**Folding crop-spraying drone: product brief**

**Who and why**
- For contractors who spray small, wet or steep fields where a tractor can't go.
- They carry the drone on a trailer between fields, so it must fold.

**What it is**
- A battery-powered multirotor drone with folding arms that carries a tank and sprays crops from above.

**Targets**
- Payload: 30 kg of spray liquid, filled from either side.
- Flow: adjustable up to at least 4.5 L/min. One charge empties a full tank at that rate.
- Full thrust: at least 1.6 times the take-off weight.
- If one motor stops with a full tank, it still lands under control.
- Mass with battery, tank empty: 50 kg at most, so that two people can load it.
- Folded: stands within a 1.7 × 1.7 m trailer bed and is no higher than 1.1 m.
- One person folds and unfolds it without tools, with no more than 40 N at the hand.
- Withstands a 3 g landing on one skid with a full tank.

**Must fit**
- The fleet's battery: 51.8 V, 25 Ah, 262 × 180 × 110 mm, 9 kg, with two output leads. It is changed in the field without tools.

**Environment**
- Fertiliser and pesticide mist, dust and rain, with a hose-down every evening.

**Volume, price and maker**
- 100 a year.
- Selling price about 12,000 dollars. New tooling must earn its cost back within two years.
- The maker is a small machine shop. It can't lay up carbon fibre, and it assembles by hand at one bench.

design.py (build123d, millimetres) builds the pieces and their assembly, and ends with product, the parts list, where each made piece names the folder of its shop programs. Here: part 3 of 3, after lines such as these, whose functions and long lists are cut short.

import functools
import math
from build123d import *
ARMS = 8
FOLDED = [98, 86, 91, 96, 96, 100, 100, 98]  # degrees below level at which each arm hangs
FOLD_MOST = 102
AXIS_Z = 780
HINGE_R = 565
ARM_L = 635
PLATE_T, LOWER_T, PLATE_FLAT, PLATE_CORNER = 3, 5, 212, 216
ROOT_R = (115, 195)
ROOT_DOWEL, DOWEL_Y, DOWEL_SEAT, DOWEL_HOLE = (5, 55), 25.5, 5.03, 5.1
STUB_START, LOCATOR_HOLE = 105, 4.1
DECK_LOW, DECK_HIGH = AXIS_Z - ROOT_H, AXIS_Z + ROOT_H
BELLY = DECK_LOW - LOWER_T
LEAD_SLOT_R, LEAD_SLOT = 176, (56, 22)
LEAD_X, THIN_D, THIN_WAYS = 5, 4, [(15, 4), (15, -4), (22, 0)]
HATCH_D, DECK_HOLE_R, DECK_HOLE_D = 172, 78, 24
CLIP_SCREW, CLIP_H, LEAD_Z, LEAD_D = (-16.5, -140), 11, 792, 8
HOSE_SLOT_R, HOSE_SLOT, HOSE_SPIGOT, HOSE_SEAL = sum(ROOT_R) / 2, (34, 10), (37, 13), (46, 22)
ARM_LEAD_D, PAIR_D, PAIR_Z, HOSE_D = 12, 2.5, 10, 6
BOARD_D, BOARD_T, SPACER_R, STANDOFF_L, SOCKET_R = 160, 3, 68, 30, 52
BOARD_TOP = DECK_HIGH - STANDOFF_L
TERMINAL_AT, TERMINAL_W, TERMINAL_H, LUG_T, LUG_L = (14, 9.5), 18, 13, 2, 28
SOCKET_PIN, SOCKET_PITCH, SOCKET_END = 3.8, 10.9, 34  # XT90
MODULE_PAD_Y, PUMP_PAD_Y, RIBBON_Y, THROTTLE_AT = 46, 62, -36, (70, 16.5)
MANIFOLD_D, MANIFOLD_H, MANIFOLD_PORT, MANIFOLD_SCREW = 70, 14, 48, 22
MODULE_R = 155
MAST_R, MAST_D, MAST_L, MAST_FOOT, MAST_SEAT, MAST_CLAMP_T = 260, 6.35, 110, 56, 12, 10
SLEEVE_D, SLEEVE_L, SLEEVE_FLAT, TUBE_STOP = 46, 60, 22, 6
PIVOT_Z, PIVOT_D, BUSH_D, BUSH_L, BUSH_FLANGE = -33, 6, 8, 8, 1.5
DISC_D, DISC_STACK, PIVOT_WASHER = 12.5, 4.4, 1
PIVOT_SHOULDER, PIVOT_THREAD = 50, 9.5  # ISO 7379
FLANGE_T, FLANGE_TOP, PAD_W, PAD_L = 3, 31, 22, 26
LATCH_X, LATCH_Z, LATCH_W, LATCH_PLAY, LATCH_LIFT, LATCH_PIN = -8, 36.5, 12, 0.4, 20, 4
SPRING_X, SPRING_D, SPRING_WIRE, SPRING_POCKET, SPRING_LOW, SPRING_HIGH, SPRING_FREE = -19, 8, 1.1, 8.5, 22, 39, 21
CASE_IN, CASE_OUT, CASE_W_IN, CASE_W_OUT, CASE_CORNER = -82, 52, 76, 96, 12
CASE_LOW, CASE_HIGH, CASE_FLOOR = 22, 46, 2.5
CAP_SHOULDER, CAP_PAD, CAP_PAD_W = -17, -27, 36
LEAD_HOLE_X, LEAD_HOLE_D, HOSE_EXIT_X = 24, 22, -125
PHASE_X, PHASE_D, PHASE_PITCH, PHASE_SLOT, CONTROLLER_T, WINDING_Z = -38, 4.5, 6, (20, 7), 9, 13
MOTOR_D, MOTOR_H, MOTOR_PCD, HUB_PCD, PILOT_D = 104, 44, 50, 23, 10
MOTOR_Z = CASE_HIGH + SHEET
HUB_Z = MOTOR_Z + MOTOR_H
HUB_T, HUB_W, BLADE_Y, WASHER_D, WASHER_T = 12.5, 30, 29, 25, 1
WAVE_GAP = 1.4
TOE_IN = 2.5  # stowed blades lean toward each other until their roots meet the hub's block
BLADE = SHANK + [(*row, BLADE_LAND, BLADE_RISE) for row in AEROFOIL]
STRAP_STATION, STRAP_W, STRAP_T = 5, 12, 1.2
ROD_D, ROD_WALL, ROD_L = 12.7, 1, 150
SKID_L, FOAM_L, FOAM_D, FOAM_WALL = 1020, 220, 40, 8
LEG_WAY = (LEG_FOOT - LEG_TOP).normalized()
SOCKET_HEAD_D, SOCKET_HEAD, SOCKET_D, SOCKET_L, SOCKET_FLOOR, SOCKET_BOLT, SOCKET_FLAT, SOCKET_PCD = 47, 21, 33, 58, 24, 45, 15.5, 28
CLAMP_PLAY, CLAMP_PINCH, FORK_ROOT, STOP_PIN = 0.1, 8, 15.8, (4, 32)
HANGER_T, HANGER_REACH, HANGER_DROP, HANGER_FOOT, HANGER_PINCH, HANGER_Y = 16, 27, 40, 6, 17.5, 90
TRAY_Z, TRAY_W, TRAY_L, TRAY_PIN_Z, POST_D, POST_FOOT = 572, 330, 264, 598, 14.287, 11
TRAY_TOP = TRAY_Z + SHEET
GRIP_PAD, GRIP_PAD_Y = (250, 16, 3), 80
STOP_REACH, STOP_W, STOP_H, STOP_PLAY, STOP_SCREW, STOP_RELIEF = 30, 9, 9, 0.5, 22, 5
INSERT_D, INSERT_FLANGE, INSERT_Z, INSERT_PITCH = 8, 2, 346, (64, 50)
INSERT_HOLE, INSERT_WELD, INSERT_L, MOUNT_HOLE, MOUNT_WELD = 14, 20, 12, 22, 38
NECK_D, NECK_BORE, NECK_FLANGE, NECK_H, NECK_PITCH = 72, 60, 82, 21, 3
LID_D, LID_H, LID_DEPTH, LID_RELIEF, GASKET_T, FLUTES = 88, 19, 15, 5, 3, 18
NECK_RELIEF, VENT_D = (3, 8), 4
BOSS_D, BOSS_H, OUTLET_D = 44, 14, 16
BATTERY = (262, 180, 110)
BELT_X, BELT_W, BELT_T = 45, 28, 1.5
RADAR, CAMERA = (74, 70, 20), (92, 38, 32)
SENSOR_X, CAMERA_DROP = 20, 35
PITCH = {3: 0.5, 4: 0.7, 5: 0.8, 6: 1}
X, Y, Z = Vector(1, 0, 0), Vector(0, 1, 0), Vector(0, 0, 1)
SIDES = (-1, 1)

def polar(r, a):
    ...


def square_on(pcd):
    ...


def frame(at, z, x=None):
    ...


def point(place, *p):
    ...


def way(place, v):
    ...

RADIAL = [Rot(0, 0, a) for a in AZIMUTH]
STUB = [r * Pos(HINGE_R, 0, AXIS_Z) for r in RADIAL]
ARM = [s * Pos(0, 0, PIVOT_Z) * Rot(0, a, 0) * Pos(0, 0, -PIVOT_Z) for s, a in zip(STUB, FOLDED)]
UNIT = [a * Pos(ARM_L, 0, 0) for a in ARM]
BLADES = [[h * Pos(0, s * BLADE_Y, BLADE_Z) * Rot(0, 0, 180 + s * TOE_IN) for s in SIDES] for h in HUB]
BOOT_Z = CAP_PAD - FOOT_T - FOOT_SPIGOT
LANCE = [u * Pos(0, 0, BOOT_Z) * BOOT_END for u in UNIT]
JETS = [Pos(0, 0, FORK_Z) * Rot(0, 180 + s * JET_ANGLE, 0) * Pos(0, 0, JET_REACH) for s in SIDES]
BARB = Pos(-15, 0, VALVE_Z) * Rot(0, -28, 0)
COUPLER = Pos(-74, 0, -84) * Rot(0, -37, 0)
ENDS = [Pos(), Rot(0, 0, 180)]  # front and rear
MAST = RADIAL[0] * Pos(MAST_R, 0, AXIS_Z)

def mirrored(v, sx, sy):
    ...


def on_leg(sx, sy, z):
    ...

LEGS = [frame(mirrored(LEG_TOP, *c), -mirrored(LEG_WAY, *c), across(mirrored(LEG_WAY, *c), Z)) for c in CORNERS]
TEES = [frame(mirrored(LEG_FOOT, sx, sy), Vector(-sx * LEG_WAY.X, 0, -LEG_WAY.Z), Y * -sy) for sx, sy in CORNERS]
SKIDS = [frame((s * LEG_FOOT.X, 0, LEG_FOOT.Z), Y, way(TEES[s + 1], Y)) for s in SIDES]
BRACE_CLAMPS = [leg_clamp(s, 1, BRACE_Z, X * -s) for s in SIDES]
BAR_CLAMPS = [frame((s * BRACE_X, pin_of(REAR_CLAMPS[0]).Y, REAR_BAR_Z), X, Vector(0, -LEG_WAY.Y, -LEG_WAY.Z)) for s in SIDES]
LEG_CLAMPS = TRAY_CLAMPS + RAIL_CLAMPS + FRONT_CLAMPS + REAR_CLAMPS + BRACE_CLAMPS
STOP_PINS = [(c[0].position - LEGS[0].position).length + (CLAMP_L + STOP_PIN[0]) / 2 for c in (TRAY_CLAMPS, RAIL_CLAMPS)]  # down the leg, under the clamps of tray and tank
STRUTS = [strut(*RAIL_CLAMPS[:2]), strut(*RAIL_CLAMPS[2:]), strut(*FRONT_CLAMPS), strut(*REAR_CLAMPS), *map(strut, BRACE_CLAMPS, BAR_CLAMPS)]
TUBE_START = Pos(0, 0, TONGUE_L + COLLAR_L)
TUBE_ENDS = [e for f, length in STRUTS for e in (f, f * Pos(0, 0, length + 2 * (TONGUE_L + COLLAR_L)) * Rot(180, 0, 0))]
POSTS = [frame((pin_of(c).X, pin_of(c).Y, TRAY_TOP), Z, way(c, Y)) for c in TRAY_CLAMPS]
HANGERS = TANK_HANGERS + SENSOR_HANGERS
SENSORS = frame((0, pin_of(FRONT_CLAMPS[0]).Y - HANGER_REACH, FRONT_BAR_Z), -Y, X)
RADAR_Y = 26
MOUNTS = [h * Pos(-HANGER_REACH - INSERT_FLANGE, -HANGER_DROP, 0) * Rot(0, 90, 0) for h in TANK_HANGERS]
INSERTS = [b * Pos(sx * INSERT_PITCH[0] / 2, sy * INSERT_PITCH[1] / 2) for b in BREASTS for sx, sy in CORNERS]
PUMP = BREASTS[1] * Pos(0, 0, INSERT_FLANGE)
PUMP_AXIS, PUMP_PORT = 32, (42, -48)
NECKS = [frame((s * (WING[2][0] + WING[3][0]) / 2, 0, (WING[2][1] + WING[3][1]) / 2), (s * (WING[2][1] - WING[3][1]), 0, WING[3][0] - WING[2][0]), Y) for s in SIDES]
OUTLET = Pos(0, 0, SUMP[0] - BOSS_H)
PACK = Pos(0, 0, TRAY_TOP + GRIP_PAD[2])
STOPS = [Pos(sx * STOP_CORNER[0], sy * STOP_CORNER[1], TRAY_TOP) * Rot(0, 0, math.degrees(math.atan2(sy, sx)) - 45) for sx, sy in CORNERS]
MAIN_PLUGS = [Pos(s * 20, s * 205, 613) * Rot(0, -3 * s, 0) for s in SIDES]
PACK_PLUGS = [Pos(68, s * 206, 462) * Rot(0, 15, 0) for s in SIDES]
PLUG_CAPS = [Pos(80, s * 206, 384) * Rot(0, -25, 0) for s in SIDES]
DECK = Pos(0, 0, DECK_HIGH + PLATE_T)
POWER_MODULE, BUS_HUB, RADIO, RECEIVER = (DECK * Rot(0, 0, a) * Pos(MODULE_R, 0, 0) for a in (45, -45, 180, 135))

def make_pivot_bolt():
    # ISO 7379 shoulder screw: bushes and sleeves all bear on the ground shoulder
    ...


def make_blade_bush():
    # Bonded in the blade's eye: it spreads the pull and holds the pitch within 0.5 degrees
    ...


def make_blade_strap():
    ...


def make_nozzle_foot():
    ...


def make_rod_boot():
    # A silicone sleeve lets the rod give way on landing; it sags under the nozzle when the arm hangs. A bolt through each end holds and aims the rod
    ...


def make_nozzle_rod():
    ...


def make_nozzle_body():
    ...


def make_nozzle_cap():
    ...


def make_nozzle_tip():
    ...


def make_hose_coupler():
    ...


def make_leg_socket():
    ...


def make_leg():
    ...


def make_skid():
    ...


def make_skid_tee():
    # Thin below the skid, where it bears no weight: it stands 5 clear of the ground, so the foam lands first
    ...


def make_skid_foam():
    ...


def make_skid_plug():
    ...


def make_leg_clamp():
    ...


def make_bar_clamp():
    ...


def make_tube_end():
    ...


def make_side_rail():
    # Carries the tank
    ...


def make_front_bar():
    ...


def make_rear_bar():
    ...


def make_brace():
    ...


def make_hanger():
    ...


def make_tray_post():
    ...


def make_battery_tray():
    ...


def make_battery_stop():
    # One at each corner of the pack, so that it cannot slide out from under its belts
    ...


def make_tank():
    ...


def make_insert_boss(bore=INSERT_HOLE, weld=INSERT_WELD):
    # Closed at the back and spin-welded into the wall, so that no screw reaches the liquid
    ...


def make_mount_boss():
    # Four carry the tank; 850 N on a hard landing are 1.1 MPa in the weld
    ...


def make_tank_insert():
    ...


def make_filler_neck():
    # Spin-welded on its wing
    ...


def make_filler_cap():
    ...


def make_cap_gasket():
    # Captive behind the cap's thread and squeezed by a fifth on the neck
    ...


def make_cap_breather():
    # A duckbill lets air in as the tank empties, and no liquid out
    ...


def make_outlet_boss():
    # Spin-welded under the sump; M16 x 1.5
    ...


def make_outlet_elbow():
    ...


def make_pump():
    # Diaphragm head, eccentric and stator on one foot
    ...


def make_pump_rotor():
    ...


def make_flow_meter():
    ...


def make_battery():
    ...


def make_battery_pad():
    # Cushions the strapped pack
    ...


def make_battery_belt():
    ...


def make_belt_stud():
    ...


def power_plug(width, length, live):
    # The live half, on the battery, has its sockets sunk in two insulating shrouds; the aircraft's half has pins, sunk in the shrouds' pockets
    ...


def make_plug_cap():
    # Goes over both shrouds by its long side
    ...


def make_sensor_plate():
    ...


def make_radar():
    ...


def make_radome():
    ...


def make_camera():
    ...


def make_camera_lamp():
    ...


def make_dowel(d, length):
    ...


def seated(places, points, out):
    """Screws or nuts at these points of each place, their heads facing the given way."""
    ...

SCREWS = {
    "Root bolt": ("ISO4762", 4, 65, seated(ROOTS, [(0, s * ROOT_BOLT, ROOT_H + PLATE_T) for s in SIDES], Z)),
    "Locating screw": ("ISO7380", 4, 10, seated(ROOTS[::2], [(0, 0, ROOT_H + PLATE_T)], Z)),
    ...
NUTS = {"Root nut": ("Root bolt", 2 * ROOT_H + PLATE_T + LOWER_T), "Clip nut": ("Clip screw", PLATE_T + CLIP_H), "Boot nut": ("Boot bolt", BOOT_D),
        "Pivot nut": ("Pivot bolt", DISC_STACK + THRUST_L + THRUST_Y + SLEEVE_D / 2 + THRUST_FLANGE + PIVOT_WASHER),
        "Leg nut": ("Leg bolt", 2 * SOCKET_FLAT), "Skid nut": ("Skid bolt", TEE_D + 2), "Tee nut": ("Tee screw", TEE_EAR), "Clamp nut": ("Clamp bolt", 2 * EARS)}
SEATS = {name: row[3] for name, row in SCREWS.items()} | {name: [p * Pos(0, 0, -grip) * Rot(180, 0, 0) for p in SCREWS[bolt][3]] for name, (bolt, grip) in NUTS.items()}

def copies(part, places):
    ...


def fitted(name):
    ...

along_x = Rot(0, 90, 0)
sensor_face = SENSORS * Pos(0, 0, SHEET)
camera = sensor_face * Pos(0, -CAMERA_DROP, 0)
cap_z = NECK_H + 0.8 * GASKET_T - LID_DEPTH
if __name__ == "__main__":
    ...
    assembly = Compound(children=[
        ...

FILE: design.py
        *copies(make_blade_bush(), [b for pair in BLADES for b in pair]),  # Blade bush
        *copies(make_blade_strap(), [u * Pos(-BLADE[STRAP_STATION][0], 0, 0) * Rot(0, 0, 180 * k) for k, u in enumerate(UNIT)]),  # Blade strap
        *copies(make_nozzle_foot(), [u * Pos(0, 0, CAP_PAD) for u in UNIT]),  # Nozzle foot
        *copies(make_rod_boot(), [u * Pos(0, 0, BOOT_Z) for u in UNIT]),  # Rod boot
        *copies(make_nozzle_rod(), [n * Pos(0, 0, -ROD_L) for n in LANCE]),  # Nozzle rod
        *copies(make_nozzle_body(), LANCE),  # Nozzle body
        *copies(make_nozzle_cap(), [n * j for n in LANCE for j in JETS]),  # Nozzle cap
        *copies(make_nozzle_tip(), [n * j for n in LANCE for j in JETS]),  # Nozzle tip
        *copies(make_hose_coupler(), [u * COUPLER for u in UNIT]),  # Hose coupler
        *copies(make_leg_socket(), LEGS),  # Leg socket
        *copies(make_leg(), [leg * Pos(0, 0, -SOCKET_FLOOR) for leg in LEGS]),  # Leg
        *copies(make_leg_clamp(), LEG_CLAMPS),  # Leg clamp
        *copies(make_dowel(*STOP_PIN), [leg * frame((0, -STOP_PIN[1] / 2, -down), Y) for down in STOP_PINS for leg in LEGS]),  # Stop pin
        *copies(make_bar_clamp(), BAR_CLAMPS),  # Bar clamp
        *copies(make_tube_end(), TUBE_ENDS),  # Tube end
        *copies(make_side_rail(), [f * TUBE_START for f, _ in STRUTS[:2]]),  # Side rail
        STRUTS[2][0] * TUBE_START * make_front_bar(),  # Front bar-1
        STRUTS[3][0] * TUBE_START * make_rear_bar(),  # Rear bar-1
        *copies(make_brace(), [f * TUBE_START for f, _ in STRUTS[4:]]),  # Brace
        *copies(make_hanger(), HANGERS),  # Hanger
        *copies(make_skid_tee(), TEES),  # Skid tee
        *copies(make_skid(), SKIDS),  # Skid
        *copies(make_skid_foam(), [s * Rot(a, 0, 0) * Pos(0, 0, SKID_L / 2 - FOAM_L) for s in SKIDS for a in (180, 0)]),  # Skid foam
        *copies(make_skid_plug(), [s * Rot(a, 0, 0) * Pos(0, 0, SKID_L / 2) for s in SKIDS for a in (180, 0)]),  # Skid plug
        *copies(make_tray_post(), POSTS),  # Tray post
        Pos(0, 0, TRAY_Z) * make_battery_tray(),  # Battery tray-1
        *copies(make_battery_stop(), STOPS),  # Battery stop
        Pos(0, 0, 0) * make_tank(),  # Tank-1
        *copies(make_insert_boss(), INSERTS),  # Insert boss
        *copies(make_tank_insert(), INSERTS),  # Tank insert

        *copies(make_mount_boss(), MOUNTS),  # Mount boss
        *copies(make_tank_insert(), MOUNTS),  # Mount insert
        *copies(make_filler_neck(), NECKS),  # Filler neck
        *copies(make_cap_gasket(), [n * Pos(0, 0, NECK_H) for n in NECKS]),  # Cap gasket
        *copies(make_filler_cap(), [n * Pos(0, 0, cap_z) for n in NECKS]),  # Filler cap
        *copies(make_cap_breather(), [n * Pos(0, 0, cap_z) for n in NECKS]),  # Cap breather
        OUTLET * make_outlet_boss(),  # Outlet boss-1
        OUTLET * make_outlet_elbow(),  # Outlet elbow-1
        PUMP * make_pump(),  # Pump-1
        PUMP * frame((0, 0, PUMP_AXIS), Y) * make_pump_rotor(),  # Pump rotor-1
        PUMP * Pos(*PUMP_PORT, PUMP_AXIS) * along_x * make_flow_meter(),  # Flow meter-1
        PACK * make_battery(),  # Battery-1
        *copies(make_battery_pad(), [Pos(0, s * GRIP_PAD_Y, TRAY_TOP) for s in SIDES]),  # Battery pad
        *copies(make_battery_belt(), [PACK * Pos(s * BELT_X, 0, 0) for s in SIDES]),  # Battery belt
        *copies(make_belt_stud(), seated([PACK], [(s * BELT_X, -BATTERY[1] / 2 - BELT_T, 24) for s in SIDES], -Y)),  # Belt stud
        *copies(power_plug(38, 60, False), MAIN_PLUGS),  # Main plug
        *copies(power_plug(38, 60, True), PACK_PLUGS),  # Battery plug
        *copies(make_plug_cap(), PLUG_CAPS),  # Plug cap
        SENSORS * make_sensor_plate(),  # Sensor plate-1
        sensor_face * Pos(0, RADAR_Y, 0) * make_radar(),  # Radar-1
        sensor_face * Pos(0, RADAR_Y, 0) * make_radome(),  # Radome-1
        camera * make_camera(),  # Camera-1
        *copies(make_camera_lamp(), [camera * Pos(s * 29, 0, CAMERA[2] - 3) for s in SIDES]),  # Camera lamp
        *fitted("Root bolt"),  # Root bolt
        *fitted("Socket screw"),  # Socket screw
        *fitted("Block screw"),  # Block screw
        *fitted("Canopy screw"),  # Canopy screw
        *fitted("Manifold screw"),  # Manifold screw
        *fitted("Board screw"),  # Board screw
        *fitted("Hatch screw"),  # Hatch screw
        *fitted("Clip screw"),  # Clip screw
        *fitted("Mast screw"),  # Mast screw
        *fitted("Pinch screw"),  # Pinch screw
        *fitted("Locating screw"),  # Locating screw
        *fitted("Lower locating screw"),  # Lower locating screw
        *fitted("Lug screw"),  # Lug screw
        *fitted("Boot bolt"),  # Boot bolt
        *fitted("Ring screw"),  # Ring screw
        *fitted("Stop screw"),  # Stop screw
        *copies(make_pivot_bolt(), SEATS["Pivot bolt"]),  # Pivot bolt
        *fitted("Cap screw"),  # Cap screw
        *fitted("Side screw"),  # Side screw
        *fitted("Lid screw"),  # Lid screw
        *fitted("Motor screw"),  # Motor screw
        *fitted("Hub screw"),  # Hub screw
        *fitted("Blade bolt"),  # Blade bolt
        *fitted("Foot screw"),  # Foot screw
        *fitted("Leg bolt"),  # Leg bolt
        *fitted("Skid bolt"),  # Skid bolt
        *fitted("Tee screw"),  # Tee screw
        *fitted("Clamp bolt"),  # Clamp bolt
        *fitted("Hanger screw"),  # Hanger screw
        *fitted("Tank screw"),  # Tank screw
        *fitted("Tray screw"),  # Tray screw
        *fitted("Pump screw"),  # Pump screw
        *fitted("Camera screw"),  # Camera screw
        *fitted("Root nut"),  # Root nut
        *fitted("Clip nut"),  # Clip nut
        *fitted("Boot nut"),  # Boot nut
        *fitted("Pivot nut"),  # Pivot nut
        *fitted("Leg nut"),  # Leg nut
        *fitted("Skid nut"),  # Skid nut
        *fitted("Tee nut"),  # Tee nut
        *fitted("Clamp nut"),  # Clamp nut
    ])

    # ============================================================ Pieces
    BLACK, NYLON, CARBON = "black anodised", "#1b1c1e plastic", "#35373a plastic"
    ALLOY = "aluminium 6061-T6"

    def made(name, material=ALLOY, finish=BLACK, **more):
        return {name: {"folder": name.lower().replace(" ", "_"), "material": material, "finish": finish, **more}}

    def bought(name, sold_as, grams, material="ABS", finish=NYLON, **more):
        return {name: {"bought": sold_as, "grams": grams, "material": material, "finish": finish, **more}}

    def thread(d, start, end, male=False, pitch=None):
        return {"male": male, "d": d, "pitch": pitch or PITCH[d], "from": list(start), "to": list(end)}

    OUTRUNNER = "brushless outrunner motor 9616, 100 rpm/V, 14S, 80 A"
    NOZZLE = "twin fan nozzle 110-01 with anti-drip valve"
    DIAPHRAGM = "brushless motor with diaphragm pump head and driver, 52 V 60 W, 5 L/min"
    LIPO = "lithium polymer battery 14S 51.8 V 25 Ah 25 C in a hard case, with two output leads, fuse, protection board and thermistor"
    SPIN_WELD = "spin-weld boss for polyethylene tanks, with blind knurled brass insert M5"
    HEAVY_WELD = "heavy spin-weld boss 38 for polyethylene tanks, with blind knurled brass insert M5"
    WEBBING = "hook-and-loop battery strap 28 mm with press stud"
    OBSTACLE = "obstacle radar 24 GHz, 12 V 3 W"
    FPV = "FPV camera with two lamps and tilt servo, 12 V 6 W"
    pieces = {
        **made("Lower plate"), **made("Upper plate", "phenolic laminate", CARBON), **made("Deck hatch", "phenolic laminate", CARBON),
        **made("Canopy", "ASA", "#f0781e plastic"), **made("Root seal", "rubber EPDM", "black rubber"), **made("Hose seal", "rubber EPDM", "black rubber"),
        **made("Power board", "FR4", NYLON), **made("Board spacer", "acetal (POM)", NYLON),
        **{n: made(n)[n] for n in ("Root clamp", "Canopy block", "Mast clamp", "Inner hinge", "Motor housing", "Tube cap", "Housing lid", "Prop hub", "Hub cap",
                                   "Nozzle foot", "Nozzle rod", "Leg socket", "Leg", "Leg clamp", "Bar clamp", "Tube end", "Side rail", "Front bar", "Rear bar", "Brace", "Hanger",
                                   "Skid", "Tray post", "Battery tray", "Battery stop", "Sensor plate")},
        **made("Outer hinge", "aluminium 7075-T6"),  # its lug carries the thrust, and its heel stops a dropped arm
        **made("Guard ring", "acetal (POM)", "#c8302c plastic"), **made("Pivot bush", "phosphor bronze", "phosphor bronze"), **made("Blade bush", "phosphor bronze", "phosphor bronze"),
        **made("Arm guard", "acetal (POM)", NYLON), **made("Blade sleeve", "stainless steel 303", "stainless steel"), **made("Pressure sleeve", "stainless steel 303", "stainless steel"),
        **made("Pivot sleeve", "stainless steel 303", "stainless steel"), **made("Mast", "aluminium 7075-T6"), **made("Latch", "aluminium 7075-T6"), **made("Latch spring", "stainless steel 304", "stainless steel"),
        **made("Blade CCW", "PA6-GF30", "#262826 plastic"), **made("Blade CW", "PA6-GF30", "#262826 plastic"),
        **made("Skid tee", "PA12", NYLON), **made("Skid foam", "foam", "black rubber"),
        **made("Tank", "HDPE", "#f1f2f7 plastic"), **made("Cap gasket", "rubber EPDM", "black rubber"), **made("Battery pad", "rubber EPDM", "black rubber"),
        **made("Filler neck", "HDPE", "#f1f2f7 plastic", threads=[thread(NECK_D, (0, 0, NECK_H), (0, 0, NECK_RELIEF[1]), True, NECK_PITCH)]),
        **made("Filler cap", "HDPE", NYLON, threads=[thread(NECK_D, (0, 0, 0), (0, 0, LID_DEPTH - LID_RELIEF), False, NECK_PITCH)]),
        **made("Outlet boss", "HDPE", "#f1f2f7 plastic"),
        **bought("Stub", "carbon fibre tube 40 x 34, cut and drilled to drawing", 240, "carbon fibre", CARBON),
        **bought("Arm tube", "carbon fibre tube 40 x 36, cut and drilled to drawing", 250, "carbon fibre", CARBON),
        **bought("Arm socket", "XT90 socket and plug, 90 A", 14, "PA6", "#e8b820 plastic"),
        **bought("Power terminal", "board terminal block M6, 36 pins, tinned brass, 350 A", 32, "brass C360", "steel", threads=[thread(6, (0, 0, TERMINAL_H), (0, 0, TERMINAL_H - 11.5))]),
        **bought("Cable lug", "tinned copper tube lug 16 mm2, M6", 7, "copper", "steel"),
        **bought("Rim seal", "self-adhesive edge seal with hollow bulb, cut to length", 30, "rubber EPDM", "black rubber"),
        **bought("Stub plug", "split sealing grommet for a 34 bore, ways of 12 and 2.5", 9, "rubber EPDM", "black rubber"),
        **bought("Bay breather", "self-adhesive membrane breather patch 16 on a polyester ring", 0.2, "PET", "white plastic"),
        **bought("Anchor nut", "bond-on capped anchor nut M4", 3, "stainless steel 304", "stainless steel", threads=[thread(4, (0, 0, 0), (0, 0, 7))]),
        **bought("Stub rivet", "closed-end blind rivet 4 x 10", 0.8, "stainless steel 304", "stainless steel", set=True),
        **bought("Arm rivet", "closed-end blind rivet 4 x 10, grip 3 to 5", 0.8, "stainless steel 304", "stainless steel", set=True),
        **bought("Disc springs", f"six disc springs DIN 2093 A 12.5, three nested against three, free height 4.8, 2000 N at {DISC_STACK}", 3, "stainless spring steel 301", "stainless steel"),
        **bought("Stop pin", "coiled spring pin ISO 8750, {} x {}".format(*STOP_PIN), 2, "stainless spring steel 301", "stainless steel"),
        "Root dowel": {"bought": "ISO2338 {}x{}".format(*ROOT_DOWEL), "material": "stainless steel 304", "finish": "stainless steel"},
        "Pivot washer": {"bought": "ISO7089 M5", "material": "stainless steel 304", "finish": "stainless steel"},
        **bought("Lead grommet", "split multi-cable grommet 56 x 22 for 3 mm panel, two ways of 8 and three of 4", 6, "rubber EPDM", "black rubber"),
        **bought("Phase grommet", "push-in grommet 20 x 7, three ways of 4.5", 1, "rubber EPDM", "black rubber"),
        **bought("Lead clip", "screw-on clip for two 8 mm cables", 2, "PA6"),
        **bought("Standoff", f"hexagon standoff M3 x {STANDOFF_L}, tapped at both ends", 2, ALLOY, BLACK, threads=[thread(3, (0, 0, a), (0, 0, b)) for a, b in ((0, 10), (STANDOFF_L, STANDOFF_L - 10))]),
        **bought("Cap breather", "push-in duckbill valve 4 mm", 0.2, "rubber FKM", "black rubber"),
        **bought("Manifold", "push-in manifold, 8 mm to 8 x 6 mm", 55, "acetal (POM)"),
        **bought("Flight controller", "flight controller with inertial sensors and barometer, 5 V 4 W", 87),
        **bought("Power module", "power module 14S to 12 V 3 A and 5 V 3 A", 45),
        **bought("Bus hub", "CAN bus hub, 12 V", 60),
        **bought("Radio", "video and data radio with fan, 12 V 6 W", 95),
        **bought("Receiver", "control receiver 2.4 GHz, 5 V", 20),
        **bought("Antenna", "GNSS antenna with compass, 5 V", 45, finish="#efefe6 plastic"),
        **bought("Motor controller", "potted field-oriented motor controller 14S, 80 A, 120 A peak", 95, finish="#20402c plastic"),
        **bought("Motor base", OUTRUNNER, 110, ALLOY, BLACK, threads=[thread(4, (*p, 0), (*p, 8)) for p in square_on(MOTOR_PCD)]),
        **bought("Motor winding", OUTRUNNER, 330, "copper", "copper"),
        **bought("Motor bearing", OUTRUNNER, 21, "bearing steel 100Cr6", "steel"),
        **bought("Motor bell", OUTRUNNER, 240, ALLOY, "#2b2c31 paint", threads=[thread(4, (*p, MOTOR_H), (*p, MOTOR_H - 11)) for p in square_on(HUB_PCD)]),
        **bought("Arm lamp", "LED navigation lamp for 40 mm tube, 12 V 1 W", 14, "PC", "#d9d9d4 plastic"),
        **bought("Blade strap", "rubber band 12 x 1.2", 5, "rubber", "#e8a040 plastic"),
        **bought("Rod boot", "silicone joint for 12.7 spray lances, with two cross holes", 11, "silicone", "black rubber"),
        **bought("Nozzle body", NOZZLE, 28, "PA6-GF30"), **bought("Nozzle cap", NOZZLE, 5, "PP", "#17b583 plastic"), **bought("Nozzle tip", NOZZLE, 1, "acetal (POM)", "#d8d030 plastic"),
        **bought("Hose coupler", "push-in hose coupler 6 mm", 4, "acetal (POM)", "#2f6fd0 plastic"),
        **bought("Skid plug", "ribbed tube plug for 25.4 tube", 11, "rubber", "black rubber"),
        **bought("Insert boss", SPIN_WELD, 2, "HDPE", "#f1f2f7 plastic"),
        **bought("Tank insert", SPIN_WELD, 3, "brass C360", "brass", threads=[thread(5, (0, 0, INSERT_FLANGE), (0, 0, INSERT_FLANGE - INSERT_L))]),
        **bought("Mount boss", HEAVY_WELD, 7, "HDPE", "#f1f2f7 plastic"),
        **bought("Mount insert", HEAVY_WELD, 3, "brass C360", "brass", threads=[thread(5, (0, 0, INSERT_FLANGE), (0, 0, INSERT_FLANGE - INSERT_L))]),
        **bought("Outlet elbow", "push-in elbow M16 x 1.5 to 10 mm with captive O-ring and 100 mesh strainer", 22, "acetal (POM)", "#24409a plastic", threads=[thread(OUTLET_D, (0, 0, 0), (0, 0, 12), True, 1.5)]),
        **bought("Pump", DIAPHRAGM, 300, "PA6-GF30"), **bought("Pump rotor", DIAPHRAGM, 85, ALLOY, BLACK),
        **bought("Flow meter", "turbine flow meter 0.5 to 8 L/min, 5 V", 35, "acetal (POM)", "white plastic"),
        **bought("Battery", LIPO, 8950, finish="#d5d6d8 plastic"),
        **bought("Battery belt", WEBBING, 18, "fabric", "black fabric"), **bought("Belt stud", WEBBING, 2, "stainless steel 304", "stainless steel"),
        **bought("Main plug", "anti-spark connector 200 A, 400 A peak, pin half", 45, "PA6"), **bought("Battery plug", "anti-spark connector 200 A, 400 A peak, shrouded socket half", 45, "PA6"),
        **bought("Plug cap", "dust cap for the battery's plug", 8, "rubber", "black rubber"),
        **bought("Radar", OBSTACLE, 95, threads=[thread(5, (s * SENSOR_X, HANGER_DROP - RADAR_Y, 0), (s * SENSOR_X, HANGER_DROP - RADAR_Y, 9)) for s in SIDES]),
        **bought("Radome", OBSTACLE, 10, finish="#a3a5a6 plastic"),
        **bought("Camera", FPV, 90, threads=[thread(4, (s * SENSOR_X, 0, 0), (s * SENSOR_X, 0, 9)) for s in SIDES]), **bought("Camera lamp", FPV, 2, "PC", "#e6e8d0 plastic"),
        **bought("Latch pin", f"hardened dowel pin ISO 8734, {LATCH_PIN} x {PAD_W}", 2, "stainless steel 420", "stainless steel"),
        **bought("Blade washer", f"nylon thrust washer 10.2 x {WASHER_D} x {WASHER_T}", 0.5, "PA6"),
        **bought("Wave washer", f"preload wave washer 10.5 x {WASHER_D}, free height 2.4, 250 N at {WAVE_GAP}", 1.6, "stainless spring steel 301", "stainless steel"),
        **{n: {"bought": f"{kind} M{d}x{length}", "material": "stainless steel 304", "finish": "stainless steel" if n in ("Boot bolt", "Side screw", "Lid screw", "Blade bolt") else "blackened steel"} for n, (kind, d, length, _) in SCREWS.items()},
        **{n: {"bought": f"ISO10511 M{SCREWS[bolt][1]}", "material": "stainless steel 304", "finish": "stainless steel"} for n, (bolt, _) in NUTS.items()},
        **bought("Pivot bolt", f"shoulder screw ISO 7379, {PIVOT_D} x {PIVOT_SHOULDER}, M5, class 12.9, zinc flake coated", 14, "alloy steel 42CrMo4", "blackened steel",
                 threads=[thread(5, (0, 0, -PIVOT_SHOULDER), (0, 0, -PIVOT_SHOULDER - PIVOT_THREAD), True)]),
    }

    def of(name, k=0, each=1):
        """The copies of a piece that belong to the k-th of its sets."""
        return [f"{name}-{k * each + i + 1}" for i in range(each)]

    def one(name, k=0):
        return of(name, k)[0]

    def blade_copy(k, i):
        return one(("Blade CCW", "Blade CW")[k % 2], k // 2 * 2 + i)

    def at(place, *p):
        return [round(v, 3) for v in point(place, *p)]

    def to(place, v):
        return [round(c, 6) for c in way(place, Vector(v).normalized())]

    WORLD = Pos()

    # ============================================================ Bodies, joints and joins
    ON_ARM = {"Outer hinge": 1, "Arm guard": 1, "Arm rivet": 2, "Pivot bush": 2, "Arm tube": 1, "Motor housing": 1, "Tube cap": 1, "Motor controller": 1, "Housing lid": 1, "Phase grommet": 1, "Motor base": 1, "Motor winding": 1, "Motor bearing": 2,
              "Arm lamp": 1, "Nozzle foot": 1, "Rod boot": 1, "Nozzle rod": 1, "Nozzle body": 1, "Nozzle cap": 2, "Nozzle tip": 2, "Hose coupler": 1,
              "Cap screw": 4, "Side screw": 4, "Lid screw": 4, "Motor screw": 4, "Foot screw": 2, "Boot bolt": 2, "Boot nut": 2}
    ON_ROTOR = {"Motor bell": 1, "Prop hub": 1, "Hub cap": 1, "Blade sleeve": 2, "Blade washer": 4, "Wave washer": 2, "Hub screw": 4, "Blade bolt": 2}
    WORKING = 90 + TOE_IN
    PARKED = ARM_L - BLADE[STRAP_STATION][0] - STRAP_W / 2 - SLEEVE_L
    bodies, joints, stops, joins, springs, drives = {"frame": ["Lower plate-1"]}, [], [], [], [], []
    for k in range(ARMS):
        n, stub, arm, unit = k + 1, STUB[k], ARM[k], UNIT[k]
        bodies[f"arm {n}"] = [c for name, each in ON_ARM.items() for c in of(name, k, each)] + of("Pinch screw", ARMS + k)
        bodies[f"latch {n}"] = of("Latch", k)
        bodies[f"rotor {n}"] = [c for name, each in ON_ROTOR.items() for c in of(name, k, each)]
        bodies[f"strap {n}"] = of("Blade strap", k)
        joints += [
            {"name": f"latch {n}", "type": "hinge", "on": "frame", "moves": f"latch {n}", "at": at(stub, LATCH_X, 0, LATCH_Z), "axis": to(stub, -Y), "range": [0, LATCH_LIFT]},
            {"name": f"fold {n}", "type": "hinge", "on": "frame", "moves": f"arm {n}", "at": at(stub, 0, 0, PIVOT_Z), "axis": to(stub, -Y), "range": [FOLDED[k] - FOLD_MOST, FOLDED[k]],
             "after": {f"latch {n}": LATCH_LIFT}, "holds_by": [one("Pivot bush", 2 * k), one("Pivot sleeve", k)]},  # while it hangs; when it is level the latch holds it
            {"name": f"strap {n}", "type": "slide", "on": f"arm {n}", "moves": f"strap {n}", "at": at(unit, -BLADE[STRAP_STATION][0], 0, 0), "axis": to(arm, -X), "range": [0, PARKED],
             "holds_by": [one("Blade strap", k), one("Arm tube", k)]},
            {"name": f"rotor {n}", "type": "hinge", "on": f"arm {n}", "moves": f"rotor {n}", "at": at(unit, 0, 0, HUB_Z), "axis": to(unit, Z * (-1) ** k),
             "after": {f"fold {n}": FOLDED[k], f"strap {n}": PARKED, f"blade {n}a": WORKING, f"blade {n}b": WORKING}}]
        stops += [{"joint": f"fold {n}", "at": a, "between": [one("Outer hinge", k), one("Inner hinge", k)]} for a in (FOLDED[k] - FOLD_MOST, FOLDED[k])]
        stops += [{"joint": f"latch {n}", "at": a, "between": [one("Latch", k), one("Inner hinge", k)]} for a in (0, LATCH_LIFT)]
        stops += [{"joint": f"strap {n}", "at": a, "between": [one("Blade strap", k), c]} for a, c in ((0, blade_copy(k, 0)), (PARKED, one("Outer hinge", k)))]
        for i, s in enumerate(SIDES):
            name = f"blade {n}{'ab'[i]}"
            bodies[name] = [blade_copy(k, i), one("Blade bush", 2 * k + i)]
            joins.append([*bodies[name], "glue"])
            joints.append({"name": name, "type": "hinge", "on": f"rotor {n}", "moves": name, "at": at(BLADES[k][i], 0, 0, 0), "axis": to(unit, Z * -s), "range": [0, 2 * WORKING],
                           "after": {f"fold {n}": FOLDED[k], f"strap {n}": PARKED}, "holds_by": [one("Blade washer", 4 * k + 2 + i), blade_copy(k, i)]})
            stops += [{"joint": name, "at": a, "between": [blade_copy(k, i), one("Prop hub", k)]} for a in (0, 2 * WORKING)]
        springs.append({"copy": one("Latch spring", k), "from": ["frame", at(stub, SPRING_X, 0, SPRING_LOW)], "to": [f"latch {n}", at(stub, SPRING_X, 0, SPRING_HIGH)]})
        # Direct drive: 0.095 N m per ampere gives 4 N m at 42 A and 7.6 N m at 80 A; at full speed these draw 35 A and 67 A from the supply
        drives.append({"joint": f"rotor {n}", "by": [one("Motor winding", k), one("Motor bell", k)], "rated": 4, "peak": 7.6, "speed": 3800 * 6, "brake": False})
        joins += [[c, one("Stub", k), "clamp"] for c in of("Root clamp", k) + of("Root clamp", ARMS + k)]
        joins += [[one(a, k), one(b, k), how] for a, b, how in (
            ("Root seal", "Stub", "press"), ("Stub plug", "Stub", "press"), ("Pivot sleeve", "Inner hinge", "press"), ("Inner hinge", "Stub", "clamp"), ("Latch pin", "Inner hinge", "press"),
            ("Outer hinge", "Arm tube", "clamp"), ("Motor housing", "Arm tube", "clamp"), ("Tube cap", "Arm tube", "clamp"), ("Motor controller", "Motor housing", "glue"),  # in heat-conducting silicone
            ("Phase grommet", "Housing lid", "press"), ("Rod boot", "Nozzle foot", "press"), ("Rod boot", "Nozzle rod", "press"), ("Nozzle body", "Nozzle rod", "glue"))]
        joins += [[c, one("Outer hinge", k), "press"] for c in of("Pivot bush", k, 2)]
        joins += [[c, one("Root clamp", k), "glue"] for c in of("Root dowel", k, 2)]  # with retaining compound
        joins += [[one("Arm socket", k), "Power board-1", "solder"]]
    bodies["pump rotor"] = ["Pump rotor-1"]
    joints.append({"name": "pump", "type": "hinge", "on": "frame", "moves": "pump rotor", "at": at(PUMP, 0, 0, PUMP_AXIS), "axis": to(PUMP, Y)})
    drives.append({"joint": "pump", "by": ["Pump-1", "Pump rotor-1"], "rated": 0.15, "peak": 0.3, "speed": 3000 * 6, "brake": False})
    PLUG_BODIES = [(f"{end}main plug", f"{end}battery plug") for end in ("", "rear ")]
    dangling = [row for i, (main, pack) in enumerate(PLUG_BODIES) for row in ((main, of("Main plug", i), MAIN_PLUGS[i]), (pack, of("Battery plug", i) + of("Plug cap", i), PACK_PLUGS[i]))]
    for name, hanging, place in dangling:
        bodies[name] = hanging
        joints.append({"name": name, "type": "ball", "on": "frame", "moves": name, "at": at(place, 0, 0, 0), "axis": to(place, Z), "slack": True})
    MODULES = ["Flight controller-1", "Power module-1", "Bus hub-1", "Radio-1", "Receiver-1"]
    STRUT_TUBES = ["Side rail-1", "Side rail-2", "Front bar-1", "Rear bar-1", "Brace-1", "Brace-2"]
    CLAMPED_LEG = [0, 1, 2, 3, 0, 1, 2, 3, 0, 2, 1, 3, 1, 3]
    joins += [[m, "Upper plate-1" if i else "Deck hatch-1", "glue"] for i, m in enumerate(MODULES)]  # on adhesive foam tape
    joins += [[c, plate, "snap"] for i, plate in enumerate(("Lower plate-1", "Upper plate-1")) for c in of("Lead grommet", i, 2)]
    joins += [[one("Cap breather", i), one("Filler cap", i), "snap"] for i in range(2)] + [[c, "Battery tray-1", "glue"] for c in of("Battery pad", 0, 2)]
    joins += [[c, "Lower plate-1", "glue"] for c in ("Rim seal-1", "Bay breather-1", *of("Anchor nut", 0, 2))] + [[c, "Power board-1", "solder"] for c in of("Power terminal", 0, 4)]
    joins += [[c, one("Leg", i % 4), "press"] for i, c in enumerate(of("Stop pin", 0, 8))]
    joins += [["Flow meter-1", "Pump-1", "press"]]  # a push-in collet with an O-ring
    joins += [["Mast clamp-1", "Stub-1", "clamp"], ["Mast-1", "Mast clamp-1", "glue"], ["Antenna-1", "Mast-1", "glue"], ["Outlet boss-1", "Tank-1", "weld"]]
    joins += [[one("Leg clamp", i), one("Leg", leg), "clamp"] for i, leg in enumerate(CLAMPED_LEG)] + [[c, "Rear bar-1", "clamp"] for c in of("Bar clamp", 0, 2)]
    joins += [[c, t, "glue"] for i, t in enumerate(STRUT_TUBES) for c in of("Tube end", i, 2)]
    joins += [[c, t, "clamp"] for i, t in enumerate(STRUT_TUBES[:3]) for c in of("Hanger", i, 2)]
    joins += [j for i in range(4) for j in ([one("Skid tee", i), one("Leg", i), "clamp"], [one("Skid foam", i), one("Skid", i // 2), "press"], [one("Skid plug", i), one("Skid", i // 2), "press"])]
    joins += [[c, "Tank-1", "weld"] for c in of("Insert boss", 0, len(INSERTS)) + of("Mount boss", 0, len(MOUNTS)) + of("Filler neck", 0, 2)]
    joins += [[c, t, "tie"] for c in of("Battery belt", 0, 2) for t in ("Battery-1", "Battery tray-1")]  # drawn tight and closed by hook and loop

    # ============================================================ Order of assembly
    def put(names, place=WORLD, side=Z, travel=40):
        return [{"put": [names] if isinstance(names, str) else names, "from": to(place, side), "travel": travel}]

    def first(*names):
        return [{"put": list(names)}]

    def group(name, steps, *how):
        return [{"group": name, "steps": steps}, *put("@" + name, *how)]

    def drive_in(name, k=0, each=None):
        """Screws or nuts, those that come the same way in one step."""
        each, steps = each or len(SEATS[name]), {}
        for i in range(k * each, (k + 1) * each):
            steps.setdefault(tuple(round(c, 5) + 0.0 for c in to(SEATS[name][i], Z)), []).append(one(name, i))
        return [{"put": names, "from": list(side), "travel": SCREWS[name][2] + 2 if name in SCREWS else 14} for side, names in steps.items()]

    def bolt_up(name, k=0, each=None):
        return drive_in(name, k, each) + drive_in(next(n for n in NUTS if NUTS[n][0] == name), k, each)

    def rivet_up(name, k, place):
        return [step for c, s in zip(of(name, k, 2), SIDES) for step in put(c, place, Z * s, 10)]

    def strut_steps(i, riders=()):
        place = STRUTS[i][0]
        ends = of("Tube end", i, 2)
        return first(STRUT_TUBES[i]) + [s for r in riders for s in put(r, place, Z, 520)] + put(ends[0], place, -Z, 30) + put(ends[1], place, Z, 30)

    order = first("Lower plate-1") + put(of("Lead grommet", 0, 2), WORLD, -Z, 10) + put(of("Leg socket", 0, 4), WORLD, -Z) + drive_in("Socket screw") + put(of("Canopy block", 0, 4)) + drive_in("Block screw")
    order += put(["Rim seal-1", "Bay breather-1"], WORLD, -Z) + put(of("Anchor nut", 0, 2) + of("Board spacer", 0, 4) + of("Hose seal", 0, ARMS)) + put("Manifold-1", WORLD, -Z) + drive_in("Manifold screw")
    order += group("board", first("Power board-1") + put(of("Arm socket", 0, ARMS) + of("Power terminal", 0, 4))) + put(of("Standoff", 0, 4)) + drive_in("Board screw") + put(of("Cable lug", 0, 4)) + drive_in("Lug screw")
    deck = first("Upper plate-1") + put(of("Lead grommet", 1, 2), WORLD, -Z, 10) + put(of("Lead clip", 0, 2), WORLD, -Z) + bolt_up("Clip screw")
    # The centre body is bolted up loosely first; each stub is then slid in to its locating screws, and its four bolts are drawn tight
    order += put(of("Root clamp", 0, ARMS)) + put(of("Root dowel", 0, 2 * ARMS)) + put(of("Root clamp", 1, ARMS)) + group("deck", deck) + bolt_up("Root bolt")
    for k, stub in enumerate(STUB):
        steps = first(one("Inner hinge", k)) + put(one("Guard ring", k), stub, -X, 70) + put(one("Latch spring", k)) + put(one("Latch", k)) + put(one("Latch pin", k), stub, Y, 25)
        steps += put(one("Pivot sleeve", k), stub, -Y, 15) + put(one("Stub", k), stub, -X, 60) + drive_in("Pinch screw", k, 1) + rivet_up("Stub rivet", k, stub)
        if k == 0:
            steps += put("Mast clamp-1", stub, -X, 160) + drive_in("Mast screw")
        order += group(f"stub {k + 1}", steps + put(one("Root seal", k), stub, -X, 140) + put(one("Stub plug", k), stub, -X, 10), stub, X, 125) + drive_in("Locating screw", k, 1) + drive_in("Lower locating screw", k, 1)
    order += put("Deck hatch-1") + drive_in("Hatch screw") + put(MODULES)
    for i, leg in enumerate(LEGS):
        order += put(one("Leg", i), leg, -Z, 45) + bolt_up("Leg bolt", i, 1)
    for i, leg in sorted(enumerate(CLAMPED_LEG), key=lambda c: -LEG_CLAMPS[c[0]].position.Z):
        order += put(one("Leg clamp", i), LEGS[leg], -Z, 650)
        if i < 2 * len(LEGS):
            order += put(one("Stop pin", i), LEGS[leg], Y, 35)
    order += group("tray", first("Battery tray-1") + put(of("Tray post", 0, 4) + of("Battery pad", 0, 2) + of("Battery stop", 0, 4)) + drive_in("Tray screw") + drive_in("Stop screw"), WORLD, -Z, 600)
    order += bolt_up("Clamp bolt", 0, 4) + drive_in("Ring screw", 0, 4)
    steps = first("Tank-1") + put("Outlet boss-1", WORLD, -Z)
    steps += [s for i, n in enumerate(NECKS) for s in put(one("Filler neck", i), n)] + [s for i, p in enumerate(INSERTS) for s in put([one("Insert boss", i), one("Tank insert", i)], p, Z, 16)]
    steps += [s for i, p in enumerate(MOUNTS) for s in put([one("Mount boss", i), one("Mount insert", i)], p, Z, 16)]
    steps += put("Outlet elbow-1", WORLD, -Z, 60) + put(["Pump-1", "Pump rotor-1"], PUMP) + drive_in("Pump screw") + put("Flow meter-1", PUMP, X, 20)
    order += group("tank", steps, WORLD, -Z, 640)
    for i in range(2):
        order += group(f"rail {i + 1}", strut_steps(i, of("Hanger", i, 2)[::1]), TEES[2 * i], -Z, 420)
    order += drive_in("Tank screw", 0, 4) + drive_in("Hanger screw", 0, 4) + bolt_up("Clamp bolt", 1, 4) + drive_in("Ring screw", 1, 4)
    steps = strut_steps(2, of("Hanger", 2, 2)) + drive_in("Hanger screw", 2, 2) + put("Sensor plate-1", SENSORS) + put(["Radar-1", "Radome-1"], SENSORS) + drive_in("Tank screw", 2, 2)
    steps += put(["Camera-1", *of("Camera lamp", 0, 2)], SENSORS) + drive_in("Camera screw")
    order += group("front bar", steps, WORLD, (0, -LEG_WAY.Y, LEG_WAY.Z), 260)
    order += group("rear bar", strut_steps(3, of("Bar clamp", 0, 2)), WORLD, (0, LEG_WAY.Y, LEG_WAY.Z), 230) + bolt_up("Clamp bolt", 2, 4) + drive_in("Ring screw", 2, 4)
    for i in range(2):
        order += group(f"brace {i + 1}", strut_steps(4 + i), WORLD, way(BRACE_CLAMPS[i], X) + way(BAR_CLAMPS[i], X), 25)
    order += bolt_up("Clamp bolt", 3, 4) + drive_in("Ring screw", 3, 4)
    order += [s for i, leg in enumerate(LEGS) for s in put(one("Skid tee", i), leg, -Z, 50)] + put(of("Skid", 0, 2), WORLD, -Y, 800) + bolt_up("Skid bolt") + bolt_up("Tee screw")
    order += [s for i, side in enumerate(SIDES) for name, far in (("Skid foam", FOAM_L + 5), ("Skid plug", 20)) for s in put([one(name, i), one(name, i + 2)], WORLD, Y * side, far)]
    order += [{"put": ["Battery-1"], "path": [[0, 0, STOP_H - GRIP_PAD[2] + 0.5], [0, -270, 0]]}] + [{"put": of("Battery belt", 0, 2), "in_place": "threaded"}] + put(of("Belt stud", 0, 2), WORLD, -Y, 10)
    for i, neck in enumerate(NECKS):
        order += group(f"cap {i + 1}", first(one("Filler cap", i)) + put([one("Cap breather", i), one("Cap gasket", i)], neck, -Z, 25), neck, Z, 20)
    for k, (arm, unit) in enumerate(zip(ARM, UNIT)):
        n = k + 1
        motor = first(*(c for name in ("Motor base", "Motor winding", "Motor bearing", "Motor bell") for c in of(name, k, ON_ARM.get(name, 1)))) + put(one("Housing lid", k), unit, -Z) + drive_in("Motor screw", k, 4)
        motor += put(one("Phase grommet", k), unit, -Z, 10)
        nozzle = first(one("Nozzle rod", k)) + put([c for name in ("Nozzle body", "Nozzle cap", "Nozzle tip") for c in of(name, k, ON_ARM[name])], LANCE[k], -Z, 20) + put(one("Rod boot", k), LANCE[k], Z, 20) + bolt_up("Boot bolt", 2 * k + 1, 1)
        steps = first(one("Outer hinge", k)) + [s for c, side in zip(of("Pivot bush", k, 2), SIDES) for s in put(c, arm, Y * side, 20)] + put(one("Arm guard", k), arm, X, 70)
        steps += put(one("Arm tube", k), arm, X, 60) + drive_in("Pinch screw", ARMS + k, 1) + rivet_up("Arm rivet", k, arm) + put(one("Arm lamp", k), arm, X, 20)
        steps += put(one("Motor housing", k), arm) + put(one("Tube cap", k), arm, -Z) + drive_in("Cap screw", k, 4) + drive_in("Side screw", k, 4) + put(one("Motor controller", k), arm)
        steps += group(f"motor {n}", motor, unit) + drive_in("Lid screw", k, 4) + put(one("Nozzle foot", k), arm, -Z) + drive_in("Foot screw", k, 2) + group(f"nozzle {n}", nozzle, unit, -Z, 20) + bolt_up("Boot bolt", 2 * k, 1)
        steps += put(one("Prop hub", k), unit) + put(of("Blade sleeve", k, 2), unit) + put(of("Blade washer", 2 * k, 2), unit)
        steps += [s for i in ((0, 1), (1, 0))[k % 2] for s in group(f"bushed blade {n}{'ab'[i]}", first(blade_copy(k, i)) + put(one("Blade bush", 2 * k + i), unit, -Z, 10), unit)]
        steps += put(of("Blade washer", 2 * k + 1, 2), unit) + put(of("Wave washer", k, 2), unit) + put(one("Hub cap", k), unit) + drive_in("Hub screw", k, 4) + drive_in("Blade bolt", k, 2)
        order += group(f"outer arm {n}", steps, STUB[k], X, 320) + put(one("Pressure sleeve", k), STUB[k], Y, 15) + put(one("Disc springs", k), STUB[k], Y, 10)
        order += drive_in("Pivot bolt", k, 1) + put(one("Pivot washer", k), STUB[k], -Y, 10) + drive_in("Pivot nut", k, 1)
    order += [s for k, unit in enumerate(UNIT) for s in put(one("Hose coupler", k), unit, Y, 20)] + [s for i, side in enumerate(SIDES) for s in put([one(name, i) for name in ("Main plug", "Battery plug", "Plug cap")], WORLD, Y * side)]
    order += put("Mast-1") + put("Antenna-1") + put("Canopy-1", WORLD, Z, 200) + drive_in("Canopy screw") + [{"put": of("Blade strap", 0, ARMS), "in_place": "tied"}]

    # ============================================================ Leads and hoses
    # 51.8 V rail: fused battery, 25 Ah, 625 A -> two anti-spark plugs in parallel, front and rear (the isolators, drawn pulled) -> two pairs of 16 mm2 silicone leads -> lugs on the power board.
    #   It carries 178 A in loaded hover, 280 A at rated torque and 540 A for seconds; each plug and pair takes half.
    #   Each of the eight motors: its controller, fed by an XT90 socket through a sleeved lead (2 x 6 mm2; 22 A in hover, 35 A rated, 67 A for seconds); three 4 mm2 phase wires.
    #   A throttle pair runs beside each lead, from its JST XH plug on the board to the controller.
    #   Pump, 1.2 A, with its own driver: an XT30 outlet with its own 3 A fuse. Power module, 1 A: a second XT30 outlet with its own 5 A fuse, which feeds nothing else.
    # 12 V rail, 3 A: power module -> radio and its fan -> camera and lamps, whose lead takes the video back to the radio; power module -> bus hub -> radar.
    #   Each arm lamp hangs on its motor controller's 12 V output.
    # 5 V rail, 3 A: power module -> flight controller -> receiver, antenna, flow meter and the pump's speed signal; one ribbon takes the eight throttle lines down to the power board.
    # Liquid: sump -> strainer -> pump -> flow meter -> manifold -> eight hoses -> sixteen tips, which pass 3.6 L/min at 1 bar and 5 L/min at 1.9 bar; finer tips give less.
    #   Each coupler hangs between its two hoses.
    # There are no brakes, encoders or stop button: the radio disarms the controllers, and they stop when the throttle signal is lost.
    def via(place, p, heading, body="frame"):
        return [body, at(place, *p), to(place, heading)]

    def cable(d, finish, *points):
        return {"d": d, "finish": finish, "through": [p if isinstance(p, list) else via(WORLD, *p) for p in points]}

    SLEEVING, HOSE, RED = "#4a4c52 plastic", "#d8dcd6 plastic", "#e0402a plastic"
    # Lead, hose and throttle pair are laid round each other in three loose turns in the stub and three in the arm tube. Raising an arm frees 60 to 70 of their length,
    # which these turns take up by widening toward the wall (they hold 90); the stub's plug and the controller's socket hold the ends
    TURNS, STUB_LAY, ARM_LAY = 3, (ROOT_R[1] + 10 - HINGE_R, -20), (20, ARM_L + HOSE_EXIT_X - 70)

    def lay(place, span, r, angle, body="frame"):
        step, spots = (span[1] - span[0]) / (4 * TURNS), [(i, angle + 90 * i) for i in range(4 * TURNS + 1)]
        return [via(place, (span[0] + i * step, *polar(r, a)), (step, *polar(r * math.pi / 2 * (0 < i < 4 * TURNS), a + 90)), body) for i, a in spots]

    cables = []

    for k in range(ARMS):
        radial, stub, arm, unit, body = RADIAL[k], STUB[k], ARM[k], UNIT[k], f"arm {k + 1}"
        socket_z, aside = CASE_LOW + CASE_FLOOR + CONTROLLER_T, (-1) ** k

        def arm_run(r, angle):
            gap = [via(stub, (-2, *polar(r, angle)), X), via(arm, (2, *polar(r, angle)), X, body)]
            return lay(stub, STUB_LAY, r, angle) + gap + lay(arm, ARM_LAY, r, angle, body)

        def through_plug(z):
            return [via(radial, (STUB_START + x, 0, AXIS_Z + z), X) for x in (-2, 7)]

        cables.append(cable(ARM_LEAD_D, SLEEVING, via(radial, (SOCKET_R + SOCKET_END, 0, AXIS_Z), X), *through_plug(0), *arm_run(5, 180), via(unit, (HOSE_EXIT_X + 15, -5, 0), X, body),
                            via(unit, (LEAD_HOLE_X - 39, 0, -9), X, body), via(unit, (LEAD_HOLE_X, 0, 30), Z, body), via(unit, (LEAD_HOLE_X, 0, socket_z), Z, body)))
        cables.append(cable(HOSE_D, HOSE, via(radial, (MANIFOLD_PORT, 0, BELLY - MANIFOLD_H / 2), X), via(radial, (HOSE_SLOT_R - 26, 0, BELLY - MANIFOLD_H / 2), X),
                            via(radial, (HOSE_SLOT_R, 0, DECK_LOW + 1), (1, 0, 0.9)), via(radial, (HOSE_SLOT_R + 14, 2, AXIS_Z - 11), (1, 0.3, 0.7)), *arm_run(6, 0),
                            via(unit, (HOSE_EXIT_X - 38, 7, -3), X, body), via(unit, (HOSE_EXIT_X, 0, -19), (0.65, 0, -0.76), body),
                            via(unit * COUPLER, (0, 0, 16), -Z, body), via(unit * COUPLER, (0, 0, 4), -Z, body)))
        cables.append(cable(HOSE_D, HOSE, via(unit * COUPLER, (0, 0, -4), -Z, body), via(unit * COUPLER, (0, 0, -16), -Z, body), via(LANCE[k] * BARB, (0, 0, 20), -Z, body)))
        cables += [cable(PHASE_D, "black rubber", *[via(unit, (PHASE_X, i * PHASE_PITCH, z), Z, body) for z in (socket_z - 3, MOTOR_Z + WINDING_Z)]) for i in (-1, 0, 1)]
        cables.append(cable(PAIR_D, SLEEVING, via(radial, (THROTTLE_AT[0], aside * THROTTLE_AT[1], BOARD_TOP), Z), via(radial, (THROTTLE_AT[0] + 13, aside * 10, AXIS_Z + PAIR_Z), (1, -aside, 0)),
                            *through_plug(PAIR_Z), *arm_run(7.5, 75), via(unit, (LEAD_HOLE_X - 26, 8, 3), X, body), via(unit, (LEAD_HOLE_X - 2, 8, 24), Z, body), via(unit, (LEAD_HOLE_X - 2, 8, socket_z), Z, body)))
        cables.append(cable(2, "black rubber", via(unit, (LEAD_HOLE_X + 2, -8, socket_z), -Z, body), via(unit, (LEAD_HOLE_X + 2, -8, 14), -Z, body), via(unit, (CASE_OUT - 14, -8, 2), X, body)))
    for end, plug, (main, _) in zip(SIDES, MAIN_PLUGS, PLUG_BODIES):
        for s, colour in zip(SIDES, (RED, "black rubber")):
            inward, x = Y * -end, s * LEAD_X
            cables.append(cable(LEAD_D, colour, via(plug, (x, 0, 0), Z, main), *[((x, end * LEAD_SLOT_R, z), Z) for z in (BELLY - 12, DECK_LOW + 8)],
                                *[((x, end * (y - CLIP_SCREW[1]), LEAD_Z), inward) for y in (7, -25)], ((s * TERMINAL_AT[0], end * (TERMINAL_AT[1] + LUG_L), LEAD_Z), inward)))
    top, port = DECK_HIGH + PLATE_T, DECK_HIGH + PLATE_T + 9
    leg_side = [on_leg(1, -1, z) + Vector(-16, -22, 0) for z in (380, 690)]
    up_leg = tuple(-mirrored(LEG_WAY, 1, -1))

    def through_slot(i, end, levels=(BELLY - 2, top + 2)):
        return [via(ENDS[end], (THIN_WAYS[i][0], THIN_WAYS[i][1] - LEAD_SLOT_R, z), Z) for z in levels]

    def sensor_run(start, z, dx, i):
        return [start, ((135, -196, z), (1, 0, 0.6)), *[(tuple(p + X * dx), up_leg) for p in leg_side], ((80, -165 + dx, BELLY - 20), -X), *through_slot(i, 0)]

    for end, plug, cap, (_, pack) in zip(SIDES, PACK_PLUGS, PLUG_CAPS, PLUG_BODIES):
        cables += [cable(16, "black rubber", via(PACK, (BATTERY[0] / 2 - 15, end * (BATTERY[1] / 2 + 12), 74), (0, end * 0.7, -0.7)), ((98, end * 170, 560), (-0.25, end * 0.45, -0.85)), via(plug, (0, 0, 0), -Z, pack)),
                   cable(2.5, "black rubber", via(plug, (19, 0, -26), (1, 0, -0.7), pack), via(cap, (0, 0, 0), -Z, pack))]
    cables += [
        cable(THIN_D, "black rubber", via(MAST, (12, 0, MAST_FOOT - MAST_SEAT + MAST_L - 8), -Z), via(MAST, (9, 0, 72), -Z), via(MAST, (2, -34, 20), (0, -0.3, -1)), ((48, -228, BELLY - 4), (-0.3, 0.4, -0.8)),
              ((26, -196, BELLY - 18), (-0.2, 1, 0)), *through_slot(2, 0), ((30, -140, port + 12), Y), ((58, -40, port), Y), via(DECK, (35, -15, 9), -X)),
        cable(THIN_D, "black rubber", *sensor_run(via(sensor_face, (RADAR[0] / 2, RADAR_Y + 14, 10), (1, -0.2, 0)), 300, 0, 0),
              ((40, -150, port + 18), (1, 1, 0)), via(BUS_HUB, (-48, -32, 9), Y), via(BUS_HUB, (-26, -18, 9), X)),
        cable(THIN_D, "black rubber", *sensor_run(via(camera, (40, 13, 10), (1, 1, 0)), 292, -5, 1),
              ((-8, -165, port + 16), (-1, 0.7, 0)), ((-92, -60, port), (-0.4, 1, 0)), via(RADIO, (-28, 20, 9), X)),
        cable(5, "white plastic", via(POWER_MODULE, (-20, 0, 9), -X), ((58, 42, port), -Y), via(DECK, (35, 15, 9), -X)),
        cable(4, RED, via(POWER_MODULE, (-20, -16, 9), -X), ((112, 20, port), -Y), via(BUS_HUB, (-44, 36, 9), -Y), via(BUS_HUB, (-26, 18, 9), X)),
        cable(4, "white plastic", via(DECK, (35, 0, 9), X), ((150, -20, port), (1, -1, 0)), via(BUS_HUB, (44, 24, 9), -Y), via(BUS_HUB, (26, 0, 9), -X)),
        cable(4, "white plastic", via(DECK, (-35, 0, 9), -X), via(RADIO, (-28, 0, 9), X)),
        cable(3, RED, via(POWER_MODULE, (20, 16, 9), X), via(POWER_MODULE, (34, 34, 9), Y), *[via(DECK * Rot(0, 0, a), (MODULE_R + 43, 0, 9), Y) for a in (90, 135, 165)], via(RADIO, (28, -20, 9), -X)),
        cable(3, "black rubber", via(DECK, (-35, 15, 9), -X), via(RECEIVER, (-16, 0, 9), X)),
        cable(5, "#8a8d92 plastic", via(DECK, (-35, -15, 9), -X), ((-54, -36, port + 6), -Y), ((-22, -DECK_HOLE_R, port + 10), X), ((0, -DECK_HOLE_R + 2, top), -Z), ((0, -56, LEAD_Z - 1), Y), ((0, RIBBON_Y, BOARD_TOP), -Z)),
        cable(5, RED, ((0, MODULE_PAD_Y, BOARD_TOP), Z), ((0, MODULE_PAD_Y + 16, LEAD_Z), Y), ((0, DECK_HOLE_R, top), Z), ((30, 90, port + 12), X), via(POWER_MODULE, (-20, 16, 9), X)),
        cable(THIN_D, "black rubber", via(PUMP, (26, -24, 44), X), via(PUMP, (54, 4, 44), Y), ((-58, 204, 420), (0.1, 0, 1)), ((-28, 180, 580), Z), *through_slot(2, 1, (BELLY - 2, DECK_LOW + 4)),
              ((-12, 156, AXIS_Z - 4), (0.4, -1, 0)), ((0, 120, AXIS_Z), -Y), ((0, PUMP_PAD_Y + 13, AXIS_Z + 6), -Y), ((0, PUMP_PAD_Y, BOARD_TOP), -Z)),
        cable(THIN_D, "black rubber", via(PUMP, (PUMP_PORT[0] + 22, PUMP_PORT[1], PUMP_AXIS + 14), Z), ((-50, 216, 410), Z), ((-20, 186, 580), Z), *through_slot(1, 1), ((-16, 150, port + 14), -Y), via(DECK, (-16, 26, 9), -Y)),
        cable(THIN_D, "black rubber", via(PUMP, (26, -14, 44), X), via(PUMP, (46, 4, 44), Y), ((-42, 206, 420), (0.1, 0, 1)), ((-14, 178, 580), Z), *through_slot(0, 1), ((-10, 150, port + 6), -Y), via(DECK, (-10, 26, 9), -Y)),
        cable(10, HOSE, via(OUTLET, (32, 0, -18), X), ((88, 52, 162), (0.2, 1, 0.45)), ((104, 138, 246), (0, 0.45, 1)), via(PUMP, (-PUMP_PORT[0], PUMP_PORT[1], PUMP_AXIS), X)),
        cable(8, HOSE, via(PUMP, (PUMP_PORT[0] + 46, PUMP_PORT[1], PUMP_AXIS), X), ((-212, 192, 405), (-0.1, 0, 1)), ((-172, 166, 570), (0.28, -0.15, 1)), ((-120, 146, 700), (0.6, -0.1, 0.8)),
              ((-30, 112, 738), (1, -0.5, 0.1)), ((0, MANIFOLD_PORT, BELLY - MANIFOLD_H / 2), -Y)),
    ]

    def each_arm(name, value):
        return {name.format(k + 1): value[k] if isinstance(value, list) else value for k in range(ARMS)}

    product = {
        "name": "Eight-rotor folding crop-spraying drone",
        "yearly": 100,
        "pieces": pieces, "bodies": bodies, "joins": joins, "joints": joints, "stops": stops, "springs": springs, "drives": drives, "cables": cables, "order": order,
        "tools": [{"on": "Tank-1", "at": [0, 0, 380], "payload_kg": 30}],
        "carries": [{"on": ["Tank-1"], "newtons": 300}],
        "balances": True,
        "show": [{"move": each_arm("latch {}", LATCH_LIFT), "seconds": 0.4}, {"move": each_arm("fold {}", FOLDED), "seconds": 1.8}, {"move": each_arm("latch {}", 0) | each_arm("strap {}", PARKED), "seconds": 0.6},
                 {"move": each_arm("blade {}a", WORKING) | each_arm("blade {}b", WORKING), "seconds": 1},
                 {"move": each_arm("rotor {}", 1440) | {"pump": 1440}, "seconds": 3, "steady": True}],
        "spec": {"grams": 38000, "volts": 51.8, "watts": 9200,
                 "flows": [{"of": "water", "bar": 0.05, "in": at(OUTLET, 0, 0, 48), "out": at(OUTLET, 30, 0, -18), "bore": 7}]},
    }
